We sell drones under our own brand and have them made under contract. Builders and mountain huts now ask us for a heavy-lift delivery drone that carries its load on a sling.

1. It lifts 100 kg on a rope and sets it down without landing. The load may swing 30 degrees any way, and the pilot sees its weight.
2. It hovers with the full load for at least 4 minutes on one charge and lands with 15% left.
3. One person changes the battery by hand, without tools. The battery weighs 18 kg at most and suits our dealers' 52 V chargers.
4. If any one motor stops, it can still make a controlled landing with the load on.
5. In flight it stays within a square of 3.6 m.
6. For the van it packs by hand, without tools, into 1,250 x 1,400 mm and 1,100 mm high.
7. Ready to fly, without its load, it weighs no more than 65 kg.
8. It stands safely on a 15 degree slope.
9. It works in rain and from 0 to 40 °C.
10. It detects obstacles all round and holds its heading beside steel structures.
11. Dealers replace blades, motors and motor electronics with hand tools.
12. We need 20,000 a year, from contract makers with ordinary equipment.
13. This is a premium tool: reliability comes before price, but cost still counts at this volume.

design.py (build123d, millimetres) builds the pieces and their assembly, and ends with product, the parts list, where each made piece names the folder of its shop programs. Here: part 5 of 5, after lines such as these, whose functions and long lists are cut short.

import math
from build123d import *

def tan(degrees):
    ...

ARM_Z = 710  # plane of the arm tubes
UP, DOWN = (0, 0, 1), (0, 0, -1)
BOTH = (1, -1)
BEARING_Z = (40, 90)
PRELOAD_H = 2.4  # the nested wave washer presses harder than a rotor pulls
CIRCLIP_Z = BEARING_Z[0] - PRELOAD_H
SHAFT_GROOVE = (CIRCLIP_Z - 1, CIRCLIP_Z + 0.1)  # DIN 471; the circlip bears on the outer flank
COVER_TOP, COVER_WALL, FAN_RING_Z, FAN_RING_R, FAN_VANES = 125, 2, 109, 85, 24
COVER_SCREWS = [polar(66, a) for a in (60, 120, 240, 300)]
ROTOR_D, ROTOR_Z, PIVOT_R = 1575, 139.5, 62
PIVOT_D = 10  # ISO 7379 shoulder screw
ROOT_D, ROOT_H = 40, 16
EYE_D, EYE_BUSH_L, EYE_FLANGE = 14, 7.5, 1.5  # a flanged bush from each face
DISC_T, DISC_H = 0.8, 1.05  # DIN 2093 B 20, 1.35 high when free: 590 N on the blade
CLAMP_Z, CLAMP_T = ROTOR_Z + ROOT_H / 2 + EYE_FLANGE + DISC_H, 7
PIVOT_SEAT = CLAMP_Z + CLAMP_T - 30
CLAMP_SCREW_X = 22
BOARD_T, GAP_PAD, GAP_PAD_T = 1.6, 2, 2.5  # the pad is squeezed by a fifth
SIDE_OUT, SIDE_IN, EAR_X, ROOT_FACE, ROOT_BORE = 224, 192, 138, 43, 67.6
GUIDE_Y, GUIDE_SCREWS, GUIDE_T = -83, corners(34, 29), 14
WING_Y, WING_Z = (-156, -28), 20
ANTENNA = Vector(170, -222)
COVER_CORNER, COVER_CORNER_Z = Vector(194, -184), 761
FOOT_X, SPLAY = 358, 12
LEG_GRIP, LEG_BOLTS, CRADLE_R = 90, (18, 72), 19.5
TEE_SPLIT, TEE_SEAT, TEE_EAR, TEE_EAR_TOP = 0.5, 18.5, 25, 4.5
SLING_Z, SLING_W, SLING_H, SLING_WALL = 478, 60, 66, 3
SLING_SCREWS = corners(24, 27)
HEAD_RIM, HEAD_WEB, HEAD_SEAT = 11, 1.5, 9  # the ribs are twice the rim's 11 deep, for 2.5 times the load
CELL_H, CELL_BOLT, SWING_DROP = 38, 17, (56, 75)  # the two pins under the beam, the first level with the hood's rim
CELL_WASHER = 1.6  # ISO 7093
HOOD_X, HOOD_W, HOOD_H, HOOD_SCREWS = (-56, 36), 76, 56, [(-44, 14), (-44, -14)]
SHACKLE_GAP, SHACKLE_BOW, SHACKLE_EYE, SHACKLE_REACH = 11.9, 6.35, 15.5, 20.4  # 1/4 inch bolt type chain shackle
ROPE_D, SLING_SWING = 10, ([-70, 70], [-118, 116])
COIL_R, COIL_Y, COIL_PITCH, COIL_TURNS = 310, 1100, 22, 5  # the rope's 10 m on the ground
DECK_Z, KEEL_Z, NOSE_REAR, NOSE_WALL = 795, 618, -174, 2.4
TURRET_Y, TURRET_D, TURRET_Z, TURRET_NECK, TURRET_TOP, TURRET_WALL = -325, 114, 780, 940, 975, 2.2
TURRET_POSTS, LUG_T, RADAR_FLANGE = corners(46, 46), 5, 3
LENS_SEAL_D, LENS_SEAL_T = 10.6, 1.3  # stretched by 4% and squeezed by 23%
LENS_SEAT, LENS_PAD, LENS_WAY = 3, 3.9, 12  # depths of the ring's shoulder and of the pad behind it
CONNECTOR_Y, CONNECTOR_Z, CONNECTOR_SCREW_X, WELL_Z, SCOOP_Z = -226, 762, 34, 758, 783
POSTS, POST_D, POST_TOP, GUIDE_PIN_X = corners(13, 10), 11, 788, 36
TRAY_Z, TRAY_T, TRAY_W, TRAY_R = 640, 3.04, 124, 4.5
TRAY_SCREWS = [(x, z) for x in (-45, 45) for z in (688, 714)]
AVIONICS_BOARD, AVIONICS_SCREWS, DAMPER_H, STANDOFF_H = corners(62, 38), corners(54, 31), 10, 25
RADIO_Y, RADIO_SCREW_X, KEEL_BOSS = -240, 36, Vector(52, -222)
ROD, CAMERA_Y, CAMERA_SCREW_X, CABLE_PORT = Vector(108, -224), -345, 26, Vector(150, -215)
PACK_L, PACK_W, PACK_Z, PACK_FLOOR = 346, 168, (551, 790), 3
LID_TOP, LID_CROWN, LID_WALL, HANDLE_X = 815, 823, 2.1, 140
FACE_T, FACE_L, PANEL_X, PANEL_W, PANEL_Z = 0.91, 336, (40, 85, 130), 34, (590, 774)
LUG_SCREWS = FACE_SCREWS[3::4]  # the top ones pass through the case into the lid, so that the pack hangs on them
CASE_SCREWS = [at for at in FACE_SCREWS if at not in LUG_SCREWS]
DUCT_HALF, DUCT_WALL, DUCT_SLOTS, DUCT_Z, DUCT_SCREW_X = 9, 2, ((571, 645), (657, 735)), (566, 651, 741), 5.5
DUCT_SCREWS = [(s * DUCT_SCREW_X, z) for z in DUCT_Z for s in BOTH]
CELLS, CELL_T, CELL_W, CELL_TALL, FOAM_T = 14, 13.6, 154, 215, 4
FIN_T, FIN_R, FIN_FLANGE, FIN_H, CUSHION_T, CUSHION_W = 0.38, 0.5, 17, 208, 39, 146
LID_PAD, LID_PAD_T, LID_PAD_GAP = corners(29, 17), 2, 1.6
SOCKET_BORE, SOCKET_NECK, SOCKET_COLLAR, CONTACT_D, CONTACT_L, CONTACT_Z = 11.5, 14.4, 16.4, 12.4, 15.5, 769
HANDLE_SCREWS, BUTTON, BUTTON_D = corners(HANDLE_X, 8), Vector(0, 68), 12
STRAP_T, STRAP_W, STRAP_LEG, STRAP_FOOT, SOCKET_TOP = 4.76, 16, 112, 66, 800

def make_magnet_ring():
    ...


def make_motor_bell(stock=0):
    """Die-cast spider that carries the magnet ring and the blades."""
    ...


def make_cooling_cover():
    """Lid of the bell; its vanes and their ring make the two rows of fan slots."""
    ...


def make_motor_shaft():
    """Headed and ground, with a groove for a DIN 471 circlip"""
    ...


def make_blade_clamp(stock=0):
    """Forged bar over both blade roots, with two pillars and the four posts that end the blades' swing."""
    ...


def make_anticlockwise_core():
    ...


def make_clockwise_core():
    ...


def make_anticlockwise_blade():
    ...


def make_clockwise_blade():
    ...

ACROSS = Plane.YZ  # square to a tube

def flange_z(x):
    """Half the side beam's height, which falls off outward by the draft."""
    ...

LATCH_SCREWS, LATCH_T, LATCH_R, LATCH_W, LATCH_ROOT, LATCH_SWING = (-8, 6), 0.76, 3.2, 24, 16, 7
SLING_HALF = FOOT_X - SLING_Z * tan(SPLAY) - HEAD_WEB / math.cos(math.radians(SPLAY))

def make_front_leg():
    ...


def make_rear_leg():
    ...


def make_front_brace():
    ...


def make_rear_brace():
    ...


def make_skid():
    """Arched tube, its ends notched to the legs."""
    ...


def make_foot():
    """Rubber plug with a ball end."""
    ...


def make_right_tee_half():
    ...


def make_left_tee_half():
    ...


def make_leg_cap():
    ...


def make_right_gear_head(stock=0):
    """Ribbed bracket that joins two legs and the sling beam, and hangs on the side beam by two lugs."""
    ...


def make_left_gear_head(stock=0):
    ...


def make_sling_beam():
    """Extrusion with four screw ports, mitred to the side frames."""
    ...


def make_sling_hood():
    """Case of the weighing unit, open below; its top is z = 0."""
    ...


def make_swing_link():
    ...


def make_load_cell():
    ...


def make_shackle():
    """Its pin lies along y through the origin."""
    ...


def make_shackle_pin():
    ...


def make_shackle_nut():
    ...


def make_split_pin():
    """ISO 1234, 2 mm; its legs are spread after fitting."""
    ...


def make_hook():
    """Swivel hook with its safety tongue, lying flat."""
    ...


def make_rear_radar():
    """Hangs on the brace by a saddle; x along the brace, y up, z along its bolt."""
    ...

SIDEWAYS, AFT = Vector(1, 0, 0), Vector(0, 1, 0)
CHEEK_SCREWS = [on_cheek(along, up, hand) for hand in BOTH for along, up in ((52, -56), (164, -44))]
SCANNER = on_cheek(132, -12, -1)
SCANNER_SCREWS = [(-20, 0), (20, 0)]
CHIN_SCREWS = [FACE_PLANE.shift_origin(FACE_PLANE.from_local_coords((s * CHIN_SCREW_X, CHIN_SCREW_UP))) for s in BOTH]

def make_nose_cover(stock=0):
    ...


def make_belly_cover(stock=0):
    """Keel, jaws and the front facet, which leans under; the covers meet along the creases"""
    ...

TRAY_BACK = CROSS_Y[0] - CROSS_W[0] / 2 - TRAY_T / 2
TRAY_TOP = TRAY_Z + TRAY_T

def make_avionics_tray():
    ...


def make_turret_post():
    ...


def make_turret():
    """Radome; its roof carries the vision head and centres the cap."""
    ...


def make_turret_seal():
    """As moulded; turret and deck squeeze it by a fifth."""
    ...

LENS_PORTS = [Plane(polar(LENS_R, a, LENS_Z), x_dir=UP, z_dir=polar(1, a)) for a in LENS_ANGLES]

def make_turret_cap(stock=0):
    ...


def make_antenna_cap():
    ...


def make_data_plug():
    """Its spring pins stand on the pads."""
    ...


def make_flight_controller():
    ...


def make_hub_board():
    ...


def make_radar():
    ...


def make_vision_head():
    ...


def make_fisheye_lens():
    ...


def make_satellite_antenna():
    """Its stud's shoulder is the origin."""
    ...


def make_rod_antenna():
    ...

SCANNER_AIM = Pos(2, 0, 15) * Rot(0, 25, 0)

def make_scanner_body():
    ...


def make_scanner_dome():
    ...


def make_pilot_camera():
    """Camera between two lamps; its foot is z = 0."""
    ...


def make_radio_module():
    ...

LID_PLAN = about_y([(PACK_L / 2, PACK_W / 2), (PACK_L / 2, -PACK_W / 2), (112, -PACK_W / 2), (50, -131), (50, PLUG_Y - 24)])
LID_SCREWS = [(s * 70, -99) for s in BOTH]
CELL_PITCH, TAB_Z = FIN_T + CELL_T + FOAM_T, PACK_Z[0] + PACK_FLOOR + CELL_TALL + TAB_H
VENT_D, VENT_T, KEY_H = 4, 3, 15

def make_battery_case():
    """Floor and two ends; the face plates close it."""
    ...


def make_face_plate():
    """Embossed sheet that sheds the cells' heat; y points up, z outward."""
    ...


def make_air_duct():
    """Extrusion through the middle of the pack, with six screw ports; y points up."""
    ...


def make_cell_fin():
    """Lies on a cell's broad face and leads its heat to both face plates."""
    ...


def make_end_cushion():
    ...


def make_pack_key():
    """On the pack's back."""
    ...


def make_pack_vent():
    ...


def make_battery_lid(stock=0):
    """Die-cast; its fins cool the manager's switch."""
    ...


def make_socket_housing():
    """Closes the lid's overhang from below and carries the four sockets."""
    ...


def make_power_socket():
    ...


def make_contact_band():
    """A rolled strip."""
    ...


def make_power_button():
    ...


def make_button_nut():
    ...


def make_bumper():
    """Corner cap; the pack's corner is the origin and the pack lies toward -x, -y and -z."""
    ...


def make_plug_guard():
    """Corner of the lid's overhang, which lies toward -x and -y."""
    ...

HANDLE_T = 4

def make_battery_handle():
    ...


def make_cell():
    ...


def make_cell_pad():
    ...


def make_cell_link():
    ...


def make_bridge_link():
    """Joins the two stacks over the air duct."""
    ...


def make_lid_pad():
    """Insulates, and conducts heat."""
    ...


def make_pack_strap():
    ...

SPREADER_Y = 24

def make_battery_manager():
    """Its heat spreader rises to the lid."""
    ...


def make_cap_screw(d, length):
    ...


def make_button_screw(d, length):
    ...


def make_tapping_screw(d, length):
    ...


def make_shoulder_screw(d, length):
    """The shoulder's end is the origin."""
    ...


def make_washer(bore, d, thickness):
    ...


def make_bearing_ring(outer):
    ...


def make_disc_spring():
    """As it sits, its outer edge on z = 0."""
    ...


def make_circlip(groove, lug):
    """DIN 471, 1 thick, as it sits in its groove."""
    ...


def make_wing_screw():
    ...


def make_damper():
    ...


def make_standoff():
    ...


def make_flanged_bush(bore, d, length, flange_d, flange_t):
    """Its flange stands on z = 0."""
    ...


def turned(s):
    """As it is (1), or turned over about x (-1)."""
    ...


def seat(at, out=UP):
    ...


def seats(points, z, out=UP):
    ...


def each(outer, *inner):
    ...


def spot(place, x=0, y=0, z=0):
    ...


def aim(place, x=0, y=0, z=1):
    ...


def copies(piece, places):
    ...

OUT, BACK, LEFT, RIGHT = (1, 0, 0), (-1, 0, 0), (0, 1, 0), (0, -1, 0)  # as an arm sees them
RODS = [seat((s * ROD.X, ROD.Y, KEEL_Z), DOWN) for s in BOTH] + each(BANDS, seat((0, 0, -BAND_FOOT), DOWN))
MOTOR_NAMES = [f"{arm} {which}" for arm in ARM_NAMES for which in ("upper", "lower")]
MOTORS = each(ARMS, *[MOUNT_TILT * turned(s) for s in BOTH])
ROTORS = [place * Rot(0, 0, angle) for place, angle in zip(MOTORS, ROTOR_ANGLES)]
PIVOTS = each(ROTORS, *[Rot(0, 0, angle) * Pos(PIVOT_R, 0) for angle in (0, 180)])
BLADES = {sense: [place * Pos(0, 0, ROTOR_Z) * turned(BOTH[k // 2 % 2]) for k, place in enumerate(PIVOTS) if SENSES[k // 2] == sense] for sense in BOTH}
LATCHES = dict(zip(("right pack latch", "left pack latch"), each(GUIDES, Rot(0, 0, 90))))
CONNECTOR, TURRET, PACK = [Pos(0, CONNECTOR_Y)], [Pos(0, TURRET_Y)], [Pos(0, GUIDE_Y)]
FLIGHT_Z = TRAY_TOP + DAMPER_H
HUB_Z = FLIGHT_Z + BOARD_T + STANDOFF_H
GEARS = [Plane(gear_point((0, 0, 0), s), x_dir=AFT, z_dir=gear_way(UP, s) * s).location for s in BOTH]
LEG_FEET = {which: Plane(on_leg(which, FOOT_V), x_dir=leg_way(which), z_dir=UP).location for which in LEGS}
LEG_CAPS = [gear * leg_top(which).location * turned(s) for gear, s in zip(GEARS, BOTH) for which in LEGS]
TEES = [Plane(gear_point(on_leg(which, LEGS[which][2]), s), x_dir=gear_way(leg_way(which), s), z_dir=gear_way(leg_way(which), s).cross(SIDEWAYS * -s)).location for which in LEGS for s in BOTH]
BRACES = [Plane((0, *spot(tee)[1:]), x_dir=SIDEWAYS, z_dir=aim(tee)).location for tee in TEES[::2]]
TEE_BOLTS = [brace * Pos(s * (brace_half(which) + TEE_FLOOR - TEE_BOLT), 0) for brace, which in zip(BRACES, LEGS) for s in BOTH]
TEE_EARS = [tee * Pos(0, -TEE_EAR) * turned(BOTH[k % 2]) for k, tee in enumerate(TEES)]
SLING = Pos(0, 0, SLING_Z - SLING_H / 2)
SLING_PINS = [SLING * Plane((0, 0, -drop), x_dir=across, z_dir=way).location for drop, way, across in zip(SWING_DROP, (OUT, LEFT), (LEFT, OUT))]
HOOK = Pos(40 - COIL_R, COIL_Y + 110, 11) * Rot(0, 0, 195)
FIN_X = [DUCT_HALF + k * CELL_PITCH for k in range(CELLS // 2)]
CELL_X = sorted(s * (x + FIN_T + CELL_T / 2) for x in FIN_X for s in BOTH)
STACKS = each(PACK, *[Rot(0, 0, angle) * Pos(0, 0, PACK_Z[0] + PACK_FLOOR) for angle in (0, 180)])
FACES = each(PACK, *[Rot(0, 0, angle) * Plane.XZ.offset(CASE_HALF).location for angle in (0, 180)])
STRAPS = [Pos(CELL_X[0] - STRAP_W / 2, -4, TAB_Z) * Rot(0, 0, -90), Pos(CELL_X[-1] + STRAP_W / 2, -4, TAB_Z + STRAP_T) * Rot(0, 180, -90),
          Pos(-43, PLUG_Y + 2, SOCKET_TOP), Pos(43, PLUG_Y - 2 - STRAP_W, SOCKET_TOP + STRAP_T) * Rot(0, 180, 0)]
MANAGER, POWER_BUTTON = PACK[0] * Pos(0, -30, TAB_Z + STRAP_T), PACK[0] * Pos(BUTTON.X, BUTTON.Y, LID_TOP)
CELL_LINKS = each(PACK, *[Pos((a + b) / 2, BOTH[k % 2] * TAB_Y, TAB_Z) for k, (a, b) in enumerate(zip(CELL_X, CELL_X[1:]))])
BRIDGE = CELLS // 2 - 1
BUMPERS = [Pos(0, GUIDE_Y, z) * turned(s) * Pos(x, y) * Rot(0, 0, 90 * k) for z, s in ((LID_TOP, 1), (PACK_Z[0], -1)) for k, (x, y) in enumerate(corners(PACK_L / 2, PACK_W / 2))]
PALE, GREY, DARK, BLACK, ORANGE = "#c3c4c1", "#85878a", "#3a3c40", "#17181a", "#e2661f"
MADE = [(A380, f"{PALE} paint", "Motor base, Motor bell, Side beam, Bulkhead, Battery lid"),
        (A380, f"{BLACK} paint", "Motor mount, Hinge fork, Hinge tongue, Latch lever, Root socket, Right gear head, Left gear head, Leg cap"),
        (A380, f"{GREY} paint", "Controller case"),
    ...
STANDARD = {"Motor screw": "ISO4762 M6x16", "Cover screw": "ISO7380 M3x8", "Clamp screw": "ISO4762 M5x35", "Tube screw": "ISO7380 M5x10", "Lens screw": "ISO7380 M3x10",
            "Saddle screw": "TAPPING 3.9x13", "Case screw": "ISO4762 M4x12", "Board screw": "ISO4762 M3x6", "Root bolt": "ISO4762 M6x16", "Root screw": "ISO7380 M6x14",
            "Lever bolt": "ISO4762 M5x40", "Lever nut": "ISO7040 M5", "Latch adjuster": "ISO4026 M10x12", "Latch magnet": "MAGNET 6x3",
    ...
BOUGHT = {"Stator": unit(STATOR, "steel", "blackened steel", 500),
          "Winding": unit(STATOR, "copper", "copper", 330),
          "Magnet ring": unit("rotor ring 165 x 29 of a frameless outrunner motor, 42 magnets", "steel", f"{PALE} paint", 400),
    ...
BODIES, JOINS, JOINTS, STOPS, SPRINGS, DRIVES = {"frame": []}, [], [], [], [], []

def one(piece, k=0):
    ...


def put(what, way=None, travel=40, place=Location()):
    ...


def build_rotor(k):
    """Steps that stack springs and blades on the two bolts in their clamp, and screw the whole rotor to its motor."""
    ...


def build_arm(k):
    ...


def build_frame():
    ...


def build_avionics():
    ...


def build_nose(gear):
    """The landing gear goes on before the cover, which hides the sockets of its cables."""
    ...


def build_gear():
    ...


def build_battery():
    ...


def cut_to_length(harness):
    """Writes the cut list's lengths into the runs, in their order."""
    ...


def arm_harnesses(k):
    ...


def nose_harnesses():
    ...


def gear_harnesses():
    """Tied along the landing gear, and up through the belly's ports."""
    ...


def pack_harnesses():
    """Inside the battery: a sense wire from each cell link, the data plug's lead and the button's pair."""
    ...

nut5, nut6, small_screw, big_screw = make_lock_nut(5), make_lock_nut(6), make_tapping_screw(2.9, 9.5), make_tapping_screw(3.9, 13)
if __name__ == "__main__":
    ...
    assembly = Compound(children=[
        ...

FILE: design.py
        *copies(make_bearing_ring(False), each(MOTORS, *[Pos(0, 0, z) for z in BEARING_Z])),  # Bearing inner ring
        *copies(make_motor_shaft(), ROTORS),  # Motor shaft
        *copies(make_circlip(16.2, 3.8), each(ROTORS, Pos(0, 0, SHAFT_GROOVE[0]))),  # Shaft circlip
        *copies(make_washer(17.3, 22.5, PRELOAD_H), each(ROTORS, Pos(0, 0, CIRCLIP_Z))),  # Preload washer
        *copies(make_motor_bell(), ROTORS),  # Motor bell
        *copies(make_magnet_ring(), ROTORS),  # Magnet ring
        *copies(make_cooling_cover(), ROTORS),  # Cooling cover
        *copies(make_button_screw(3, 8), each(ROTORS, *seats(COVER_SCREWS, COVER_TOP))),  # Cover screw
        *copies(make_blade_clamp(), ROTORS),  # Blade clamp
        *copies(make_cap_screw(5, 35), each(ROTORS, *[Pos(s * CLAMP_SCREW_X, 0, CLAMP_Z + CLAMP_T) for s in BOTH])),  # Clamp screw
        *copies(make_shoulder_screw(PIVOT_D, 30), each(PIVOTS, Pos(0, 0, PIVOT_SEAT))),  # Blade bolt
        *copies(make_flanged_bush(PIVOT_D + 0.04, EYE_D + 0.1, EYE_BUSH_L, 20, EYE_FLANGE), each(PIVOTS, *[Pos(0, 0, ROTOR_Z) * turned(s) * Pos(0, 0, ROOT_H / 2) for s in BOTH])),  # Blade bush
        *copies(make_disc_spring(), each(PIVOTS, Pos(0, 0, CLAMP_Z - DISC_H))),  # Blade spring
        *copies(make_anticlockwise_blade(), BLADES[1]),  # Anticlockwise blade
        *copies(make_clockwise_blade(), BLADES[-1]),  # Clockwise blade
        *copies(make_anticlockwise_core(), BLADES[1]),  # Anticlockwise core
        *copies(make_clockwise_core(), BLADES[-1]),  # Clockwise core
        Rot(0, 0, 90) * make_avionics_tray(),  # Avionics tray-1
        *copies(make_cap_screw(4, 8), [seat((x, TRAY_BACK - TRAY_T / 2, z), RIGHT) for x, z in TRAY_SCREWS]),  # Tray screw
        *copies(make_damper(), each(TURRET, *seats(AVIONICS_SCREWS, TRAY_TOP))),  # Damper
        Pos(0, TURRET_Y, FLIGHT_Z) * make_flight_controller(),  # Flight controller-1
        *copies(make_standoff(), each(TURRET, *seats(AVIONICS_SCREWS, FLIGHT_Z + BOARD_T))),  # Standoff
        Pos(0, TURRET_Y, HUB_Z) * make_hub_board(),  # Hub board-1
        *copies(make_cap_screw(3, 6), each(TURRET, *seats(AVIONICS_SCREWS, HUB_Z + BOARD_T))),  # Hub screw
        Pos(0, RADIO_Y, TRAY_TOP) * make_radio_module(),  # Radio module-1
        *copies(make_cap_screw(3, 6), [Pos(s * RADIO_SCREW_X, RADIO_Y, TRAY_TOP + 2) for s in BOTH]),  # Radio screw
        *copies(make_turret_post(), each(TURRET, *seats(TURRET_POSTS, TRAY_TOP))),  # Turret post
        *copies(make_cap_screw(4, 12), each(TURRET, *seats(TURRET_POSTS, TRAY_Z, DOWN))),  # Post screw
        *copies(make_radar(), TURRET),  # Radar
        *copies(make_turret(), TURRET),  # Turret
        *copies(make_cap_screw(4, 16), each(TURRET, *seats(TURRET_POSTS, TURRET_Z + LUG_T))),  # Turret screw
        *copies(make_vision_head(), TURRET),  # Vision head
        *copies(small_screw, each(TURRET, *[Pos(s * 20, 0, TURRET_NECK + 4) for s in BOTH])),  # Vision screw
        *copies(make_turret_cap(), TURRET),  # Turret cap
        *copies(make_fisheye_lens(), each(TURRET, *[port.location for port in LENS_PORTS])),  # Fisheye lens
        *copies(make_washer(LENS_SEAL_D, LENS_SEAL_D + 2 * LENS_SEAL_T, LENS_SEAL_T), each(TURRET, *[port.offset(-LENS_SEAT).location for port in LENS_PORTS])),  # Lens seal
        *copies(make_turret_seal(), TURRET),  # Turret seal
        *copies(make_satellite_antenna(), [Pos(s * ANTENNA.X, ANTENNA.Y, ARM_Z + flange_z(ANTENNA.X)) for s in BOTH]),  # Satellite antenna
        *copies(make_antenna_cap(), [Pos(s * ANTENNA.X, ANTENNA.Y) for s in BOTH]),  # Antenna cap
        *copies(make_rod_antenna(), RODS),  # Rod antenna
        *copies(nut6, [Pos(s * ROD.X, ROD.Y, KEEL_Z + NOSE_WALL) for s in BOTH]),  # Antenna nut
        Location() * make_belly_cover(),  # Belly cover-1
        *copies(make_button_screw(3, 6), [seat((s * KEEL_BOSS.X, KEEL_BOSS.Y, TRAY_Z - NOSE_WALL), DOWN) for s in BOTH]),  # Keel screw
        *copies(make_button_screw(3, 6), [plane.location for plane in CHIN_SCREWS]),  # Chin screw
        Pos(0, CAMERA_Y, KEEL_Z) * make_pilot_camera(),  # Pilot camera-1
        *copies(make_button_screw(4, 8), [Pos(s * CAMERA_SCREW_X, CAMERA_Y, KEEL_Z + NOSE_WALL) for s in BOTH]),  # Camera screw
        Location() * make_nose_cover(),  # Nose cover-1
        *copies(make_cap_screw(3, 16), [Pos(s * COVER_CORNER.X, COVER_CORNER.Y, COVER_CORNER_Z) for s in BOTH]),  # Deck screw
        *copies(small_screw, [plane.location for plane in CHEEK_SCREWS]),  # Cheek screw
        SCANNER.location * make_scanner_body(),  # Scanner body-1
        SCANNER.location * SCANNER_AIM * Pos(0, 0, 16) * make_scanner_dome(),  # Scanner dome-1
        *copies(make_button_screw(4, 8), each([SCANNER.location], *seats(SCANNER_SCREWS, -NOSE_WALL, DOWN))),  # Scanner screw
        GEARS[0] * make_right_gear_head(),  # Right gear head-1
        GEARS[1] * make_left_gear_head(),  # Left gear head-1
        *copies(make_wing_screw(), [seat((s * (SIDE_OUT + 5), y, ARM_Z + WING_Z), (s, 0, 0)) for s in BOTH for y in WING_Y]),  # Wing screw
        *copies(make_front_leg(), each(GEARS, LEG_FEET["front"])),  # Front leg
        *copies(make_rear_leg(), each(GEARS, LEG_FEET["rear"])),  # Rear leg
        *copies(make_skid(), GEARS),  # Skid
        *copies(make_foot(), each(GEARS, *[at * Rot(0, 90, 0) for at in LEG_FEET.values()])),  # Foot
        *copies(make_leg_cap(), LEG_CAPS),  # Leg cap
        *copies(make_cap_screw(6, 50), each(LEG_CAPS, *[Pos(x, 0, 21) for x in LEG_BOLTS])),  # Leg bolt
        *copies(nut6, each(LEG_CAPS, *[seat((x, 0, -21), DOWN) for x in LEG_BOLTS])),  # Leg nut
        BRACES[0] * make_front_brace(),  # Front brace-1
        BRACES[1] * make_rear_brace(),  # Rear brace-1
        *copies(make_right_tee_half(), TEES),  # Right tee half
        *copies(make_left_tee_half(), each(TEES, Rot(0, 180, 0))),  # Left tee half
        *copies(make_cap_screw(5, 45), each(TEE_BOLTS, Pos(0, 0, TEE_SEAT))),  # Brace bolt
        *copies(nut5, each(TEE_BOLTS, seat((0, 0, -TEE_SEAT), DOWN))),  # Brace nut
        *copies(make_cap_screw(5, 16), each(TEE_EARS, Pos(0, 0, TEE_EAR_TOP))),  # Tee screw
        *copies(nut5, each(TEE_EARS, seat((0, 0, -TEE_EAR_TOP), DOWN))),  # Tee nut
        BRACES[1] * make_rear_radar(),  # Rear radar-1
        BRACES[1] * Pos(0, 0, 19.5) * make_cap_screw(5, 50),  # Radar bolt-1
        BRACES[1] * seat((0, 0, -19.5), DOWN) * nut5,  # Radar nut-1
        Pos(0, 0, SLING_Z) * make_sling_beam(),  # Sling beam-1
        *copies(make_cap_screw(6, 25), [seat((s * (SLING_HALF + HEAD_SEAT - z * tan(SPLAY)), y, SLING_Z + z), (s, 0, 0)) for s in BOTH for y, z in SLING_SCREWS]),  # Beam screw
        SLING * make_load_cell(),  # Load cell-1
        *copies(make_cap_screw(6, 80), [SLING * Pos(s * CELL_BOLT, 0, SLING_H + CELL_WASHER) for s in BOTH]),  # Load cell bolt
        *copies(make_washer(6.4, 18, CELL_WASHER), [SLING * Pos(s * CELL_BOLT, 0, SLING_H) for s in BOTH]),  # Beam washer
        *copies(make_washer(6.2, 12, SLING_H - SLING_WALL), [SLING * Pos(s * CELL_BOLT, 0, SLING_WALL) for s in BOTH]),  # Beam spacer
        SLING * make_sling_hood(),  # Sling hood-1
        *copies(make_cap_screw(3, 6), each([SLING], *seats(HOOD_SCREWS, -2.2, DOWN))),  # Hood screw
        SLING * make_swing_link(),  # Swing link-1
        SLING_PINS[0] * Pos(0, 0, -15) * make_shoulder_screw(8, 30),  # Sling pin-1
        SLING_PINS[0] * seat((0, 0, -15), DOWN) * nut6,  # Sling nut-1
        SLING_PINS[1] * make_shackle_pin(),  # Shackle pin-1
        SLING_PINS[1] * make_shackle_nut(),  # Shackle nut-1
        SLING_PINS[1] * make_split_pin(),  # Split pin-1
        SLING * Pos(0, 0, -SWING_DROP[1]) * make_shackle(),  # Shackle-1
        HOOK * make_hook(),  # Hook-1
        *copies(make_battery_case(), PACK),  # Battery case
        *copies(make_cell(), each(PACK, *[Pos(x, 0, PACK_Z[0] + PACK_FLOOR) for x in CELL_X])),  # Cell
        *copies(make_cell_fin(), each(STACKS, *[Pos(x, 0, CELL_TALL - FIN_H / 2) * Rot(90, 0, 0) for x in FIN_X])),  # Cell fin
        *copies(make_cell_pad(), each(STACKS, *[Pos(x - FOAM_T, 0, CELL_TALL / 2) * ACROSS.location for x in FIN_X[1:]])),  # Cell pad
        *copies(make_end_cushion(), each(STACKS, Pos(CELL_X[-1] + (CELL_T + CUSHION_T) / 2, 0))),  # End cushion
        *copies(make_air_duct(), each(PACK, Plane.XZ.location)),  # Air duct
        *copies(make_face_plate(), FACES),  # Face plate
        *copies(make_tapping_screw(2.9, 6.5), each(FACES, *seats(CASE_SCREWS, FACE_T))),  # Face screw

        *copies(make_button_screw(3, 10), each(FACES, *seats(LUG_SCREWS, FACE_T))),  # Lid screw
        *copies(make_pack_vent(), each(FACES, Pos(0, DUCT_Z[2], FACE_T))),  # Pack vent
        FACES[1] * Pos(0, DUCT_Z[1], FACE_T) * make_pack_key(),  # Pack key-1
        *copies(small_screw, [at * Pos(x, z, FACE_T + VENT_T * (z >= DUCT_Z[2 - k])) for k, at in enumerate(FACES) for x, z in DUCT_SCREWS]),  # Duct screw
        CELL_LINKS[BRIDGE] * make_bridge_link(),  # Bridge link-1
        *copies(make_cell_link(), CELL_LINKS[:BRIDGE] + CELL_LINKS[BRIDGE + 1:]),  # Cell link
        *copies(make_pack_strap(), each(PACK, *STRAPS)),  # Pack strap
        MANAGER * make_battery_manager(),  # Battery manager-1
        *copies(make_lid_pad(), [MANAGER * Pos(0, SPREADER_Y, LID_TOP - LID_WALL - LID_PAD_GAP - TAB_Z - STRAP_T), Pos(0, CONNECTOR_Y, SOCKET_TOP + STRAP_T)]),  # Lid pad
        Pos(0, CONNECTOR_Y, CONNECTOR_Z) * make_data_plug(),  # Data plug-1
        *copies(make_socket_housing(), PACK),  # Socket housing
        *copies(make_power_socket(), each(CONNECTOR, *seats(POSTS, 0))),  # Power socket
        *copies(make_contact_band(), each(CONNECTOR, *seats(POSTS, CONTACT_Z))),  # Contact band
        *copies(make_battery_lid(), PACK),  # Battery lid
        POWER_BUTTON * make_power_button(),  # Power button-1
        POWER_BUTTON * Pos(0, 0, -LID_WALL) * make_button_nut(),  # Button nut-1
        *copies(small_screw, each(PACK, *seats(LID_SCREWS, LID_TOP))),  # Housing screw
        Pos(0, GUIDE_Y, LID_TOP) * make_battery_handle(),  # Battery handle-1
        *copies(make_button_screw(4, 12), each(PACK, *seats(HANDLE_SCREWS, LID_TOP + HANDLE_T))),  # Handle screw
        *copies(make_bumper(), BUMPERS),  # Bumper
        *copies(make_plug_guard(), each(PACK, *[Pos(*LID_PLAN[k], PACK_Z[1] - 6) * Rot(0, 0, angle) for k, angle in ((4, -90), (5, 180))])),  # Plug guard
    ])

    order = [*build_frame(), *build_avionics(), *[step for k in range(4) for step in build_arm(k)], *build_nose(build_gear()), *[step for k in range(8) for step in build_rotor(k)],
             *build_battery(), put("Hook-1", UP)]
    coil = [Pos(-COIL_R, COIL_Y, ROPE_D / 2) * Rot(0, 0, angle) * Pos(COIL_R - COIL_PITCH * angle / 360, 0) for angle in range(0, 360 * COIL_TURNS + 1, 60)]
    rope = [["sling roll", spot(SLING, 0, 0, -SWING_DROP[1] - SHACKLE_REACH - (SHACKLE_GAP + SHACKLE_BOW) / 2), list(DOWN)], ["frame", [0, 0, 100], list(DOWN)], ["frame", [0, 100, ROPE_D / 2], list(AFT)],
            *[["frame", spot(at), aim(at, *LEFT)] for at in coil], ["frame", spot(HOOK, -16), aim(HOOK, *OUT)]]
    spin = lambda turns: {f"{name} rotor": 360 * turns for name in MOTOR_NAMES}
    product = {
        "name": "Coaxial heavy-lift drone with sling",
        "yearly": 20000,
        "pieces": {**{name: {"folder": name.lower().replace(" ", "_"), "material": material, "finish": finish, **({"flexible": True} if name == "Battery latch" else {})}
                      for material, finish, names in MADE for name in names.split(", ")},
                   **{name: {"bought": size} for name, size in STANDARD.items()}, **BOUGHT},
        "bodies": BODIES, "joins": JOINS, "joints": JOINTS, "stops": STOPS, "springs": SPRINGS, "drives": DRIVES, "order": order,
        "limbs": [{"name": name, "of": one("Battery latch", k), "box": [[LATCH_ROOT, -LATCH_W, -5], [95, LATCH_W, 30]], "at": spot(at, LATCH_ROOT, 0, GUIDE_T), "axis": aim(at, *LEFT), "range": [0, LATCH_SWING]}
                  for k, (name, at) in enumerate(LATCHES.items())],
        "followers": [{"joint": "left pack latch", "between": ["left pack latch", "Battery case-1"], "toward": -1}],
        # 52 V: the 14-cell 41 Ah pack, through its manager's switch and fuse, to the bus bars; 420 A when hovering with 100 kg.
        #   Its high-rate cells bear 500 A for a whole discharge. A pack lasts about 5 minutes with 100 kg, and is then swapped and cooled: cells over 40 degrees block arming, and over 65 call for a landing.
        #   The manager watches each cell (cell taps) and reports charge, current and heat over CAN (pack data, battery); the button on the lid (power switch) turns it on and off.
        #   Each arm's controller takes 105 A through 2 x 25 mm2 (supply). Each of its two bridges has a 125 A fuse, a shunt that holds it to 160 A (25 N m, which the blades
        #   take at 2,300 rpm) and a thermistor, and feeds one motor through 3 x 10 mm2 (phases), sensing the rotor by its back-EMF.
        #   The controllers are commanded and stopped over the motor CAN bus and by a pulse line for each motor (signals, pulses); each makes 12 V 1 A for its gates and its lamp. There are no brakes.
        #   In hover both motors of a pair are run at the same torque, so the lower one turns faster.
        # 24 V A to D, 1 A each, from the hub board's 100 V converters (hub feed, 5 A fuse on the bus bar): camera on A; radio and rear radar on B; radar on C; vision head, scanner and load cell on D;
        #   a fuse and a harness each. Vision head and scanner send their data to the radio module's computer over Ethernet pairs.
        # 5 V 1 A for the flight controller alone (flight), from two converters of its own through diodes. The four latch sensors (signals) have 5 V from rail D, each through a resistor.
        "harnesses": [cut_to_length(harness) for part in (*map(arm_harnesses, range(4)), nose_harnesses(), gear_harnesses(), pack_harnesses()) for harness in part],
        "cables": [{"d": ROPE_D, "finish": f"{ORANGE} plastic", "through": rope}],
        "tools": [{"on": "Shackle-1", "at": rope[0][1], "payload_kg": 100}],
        "carries": [{"on": ["Shackle-1"], "newtons": 1000}],
        "balances": True,
        "show": [{"move": spin(1), "seconds": 1}, {"light": True, "seconds": 0.2}, {"move": {**spin(4), "sling pitch": 20, "sling roll": 12}, "seconds": 1.6, "steady": True},
                 {"move": {**spin(7), "sling pitch": -20, "sling roll": -12}, "seconds": 1.6, "steady": True}, {"move": {**spin(9), "sling pitch": 0, "sling roll": 0}, "seconds": 1.6}],
        "spec": {"size": [None, None, TURRET_TOP], "grams": 65000, "volts": 52},
    }
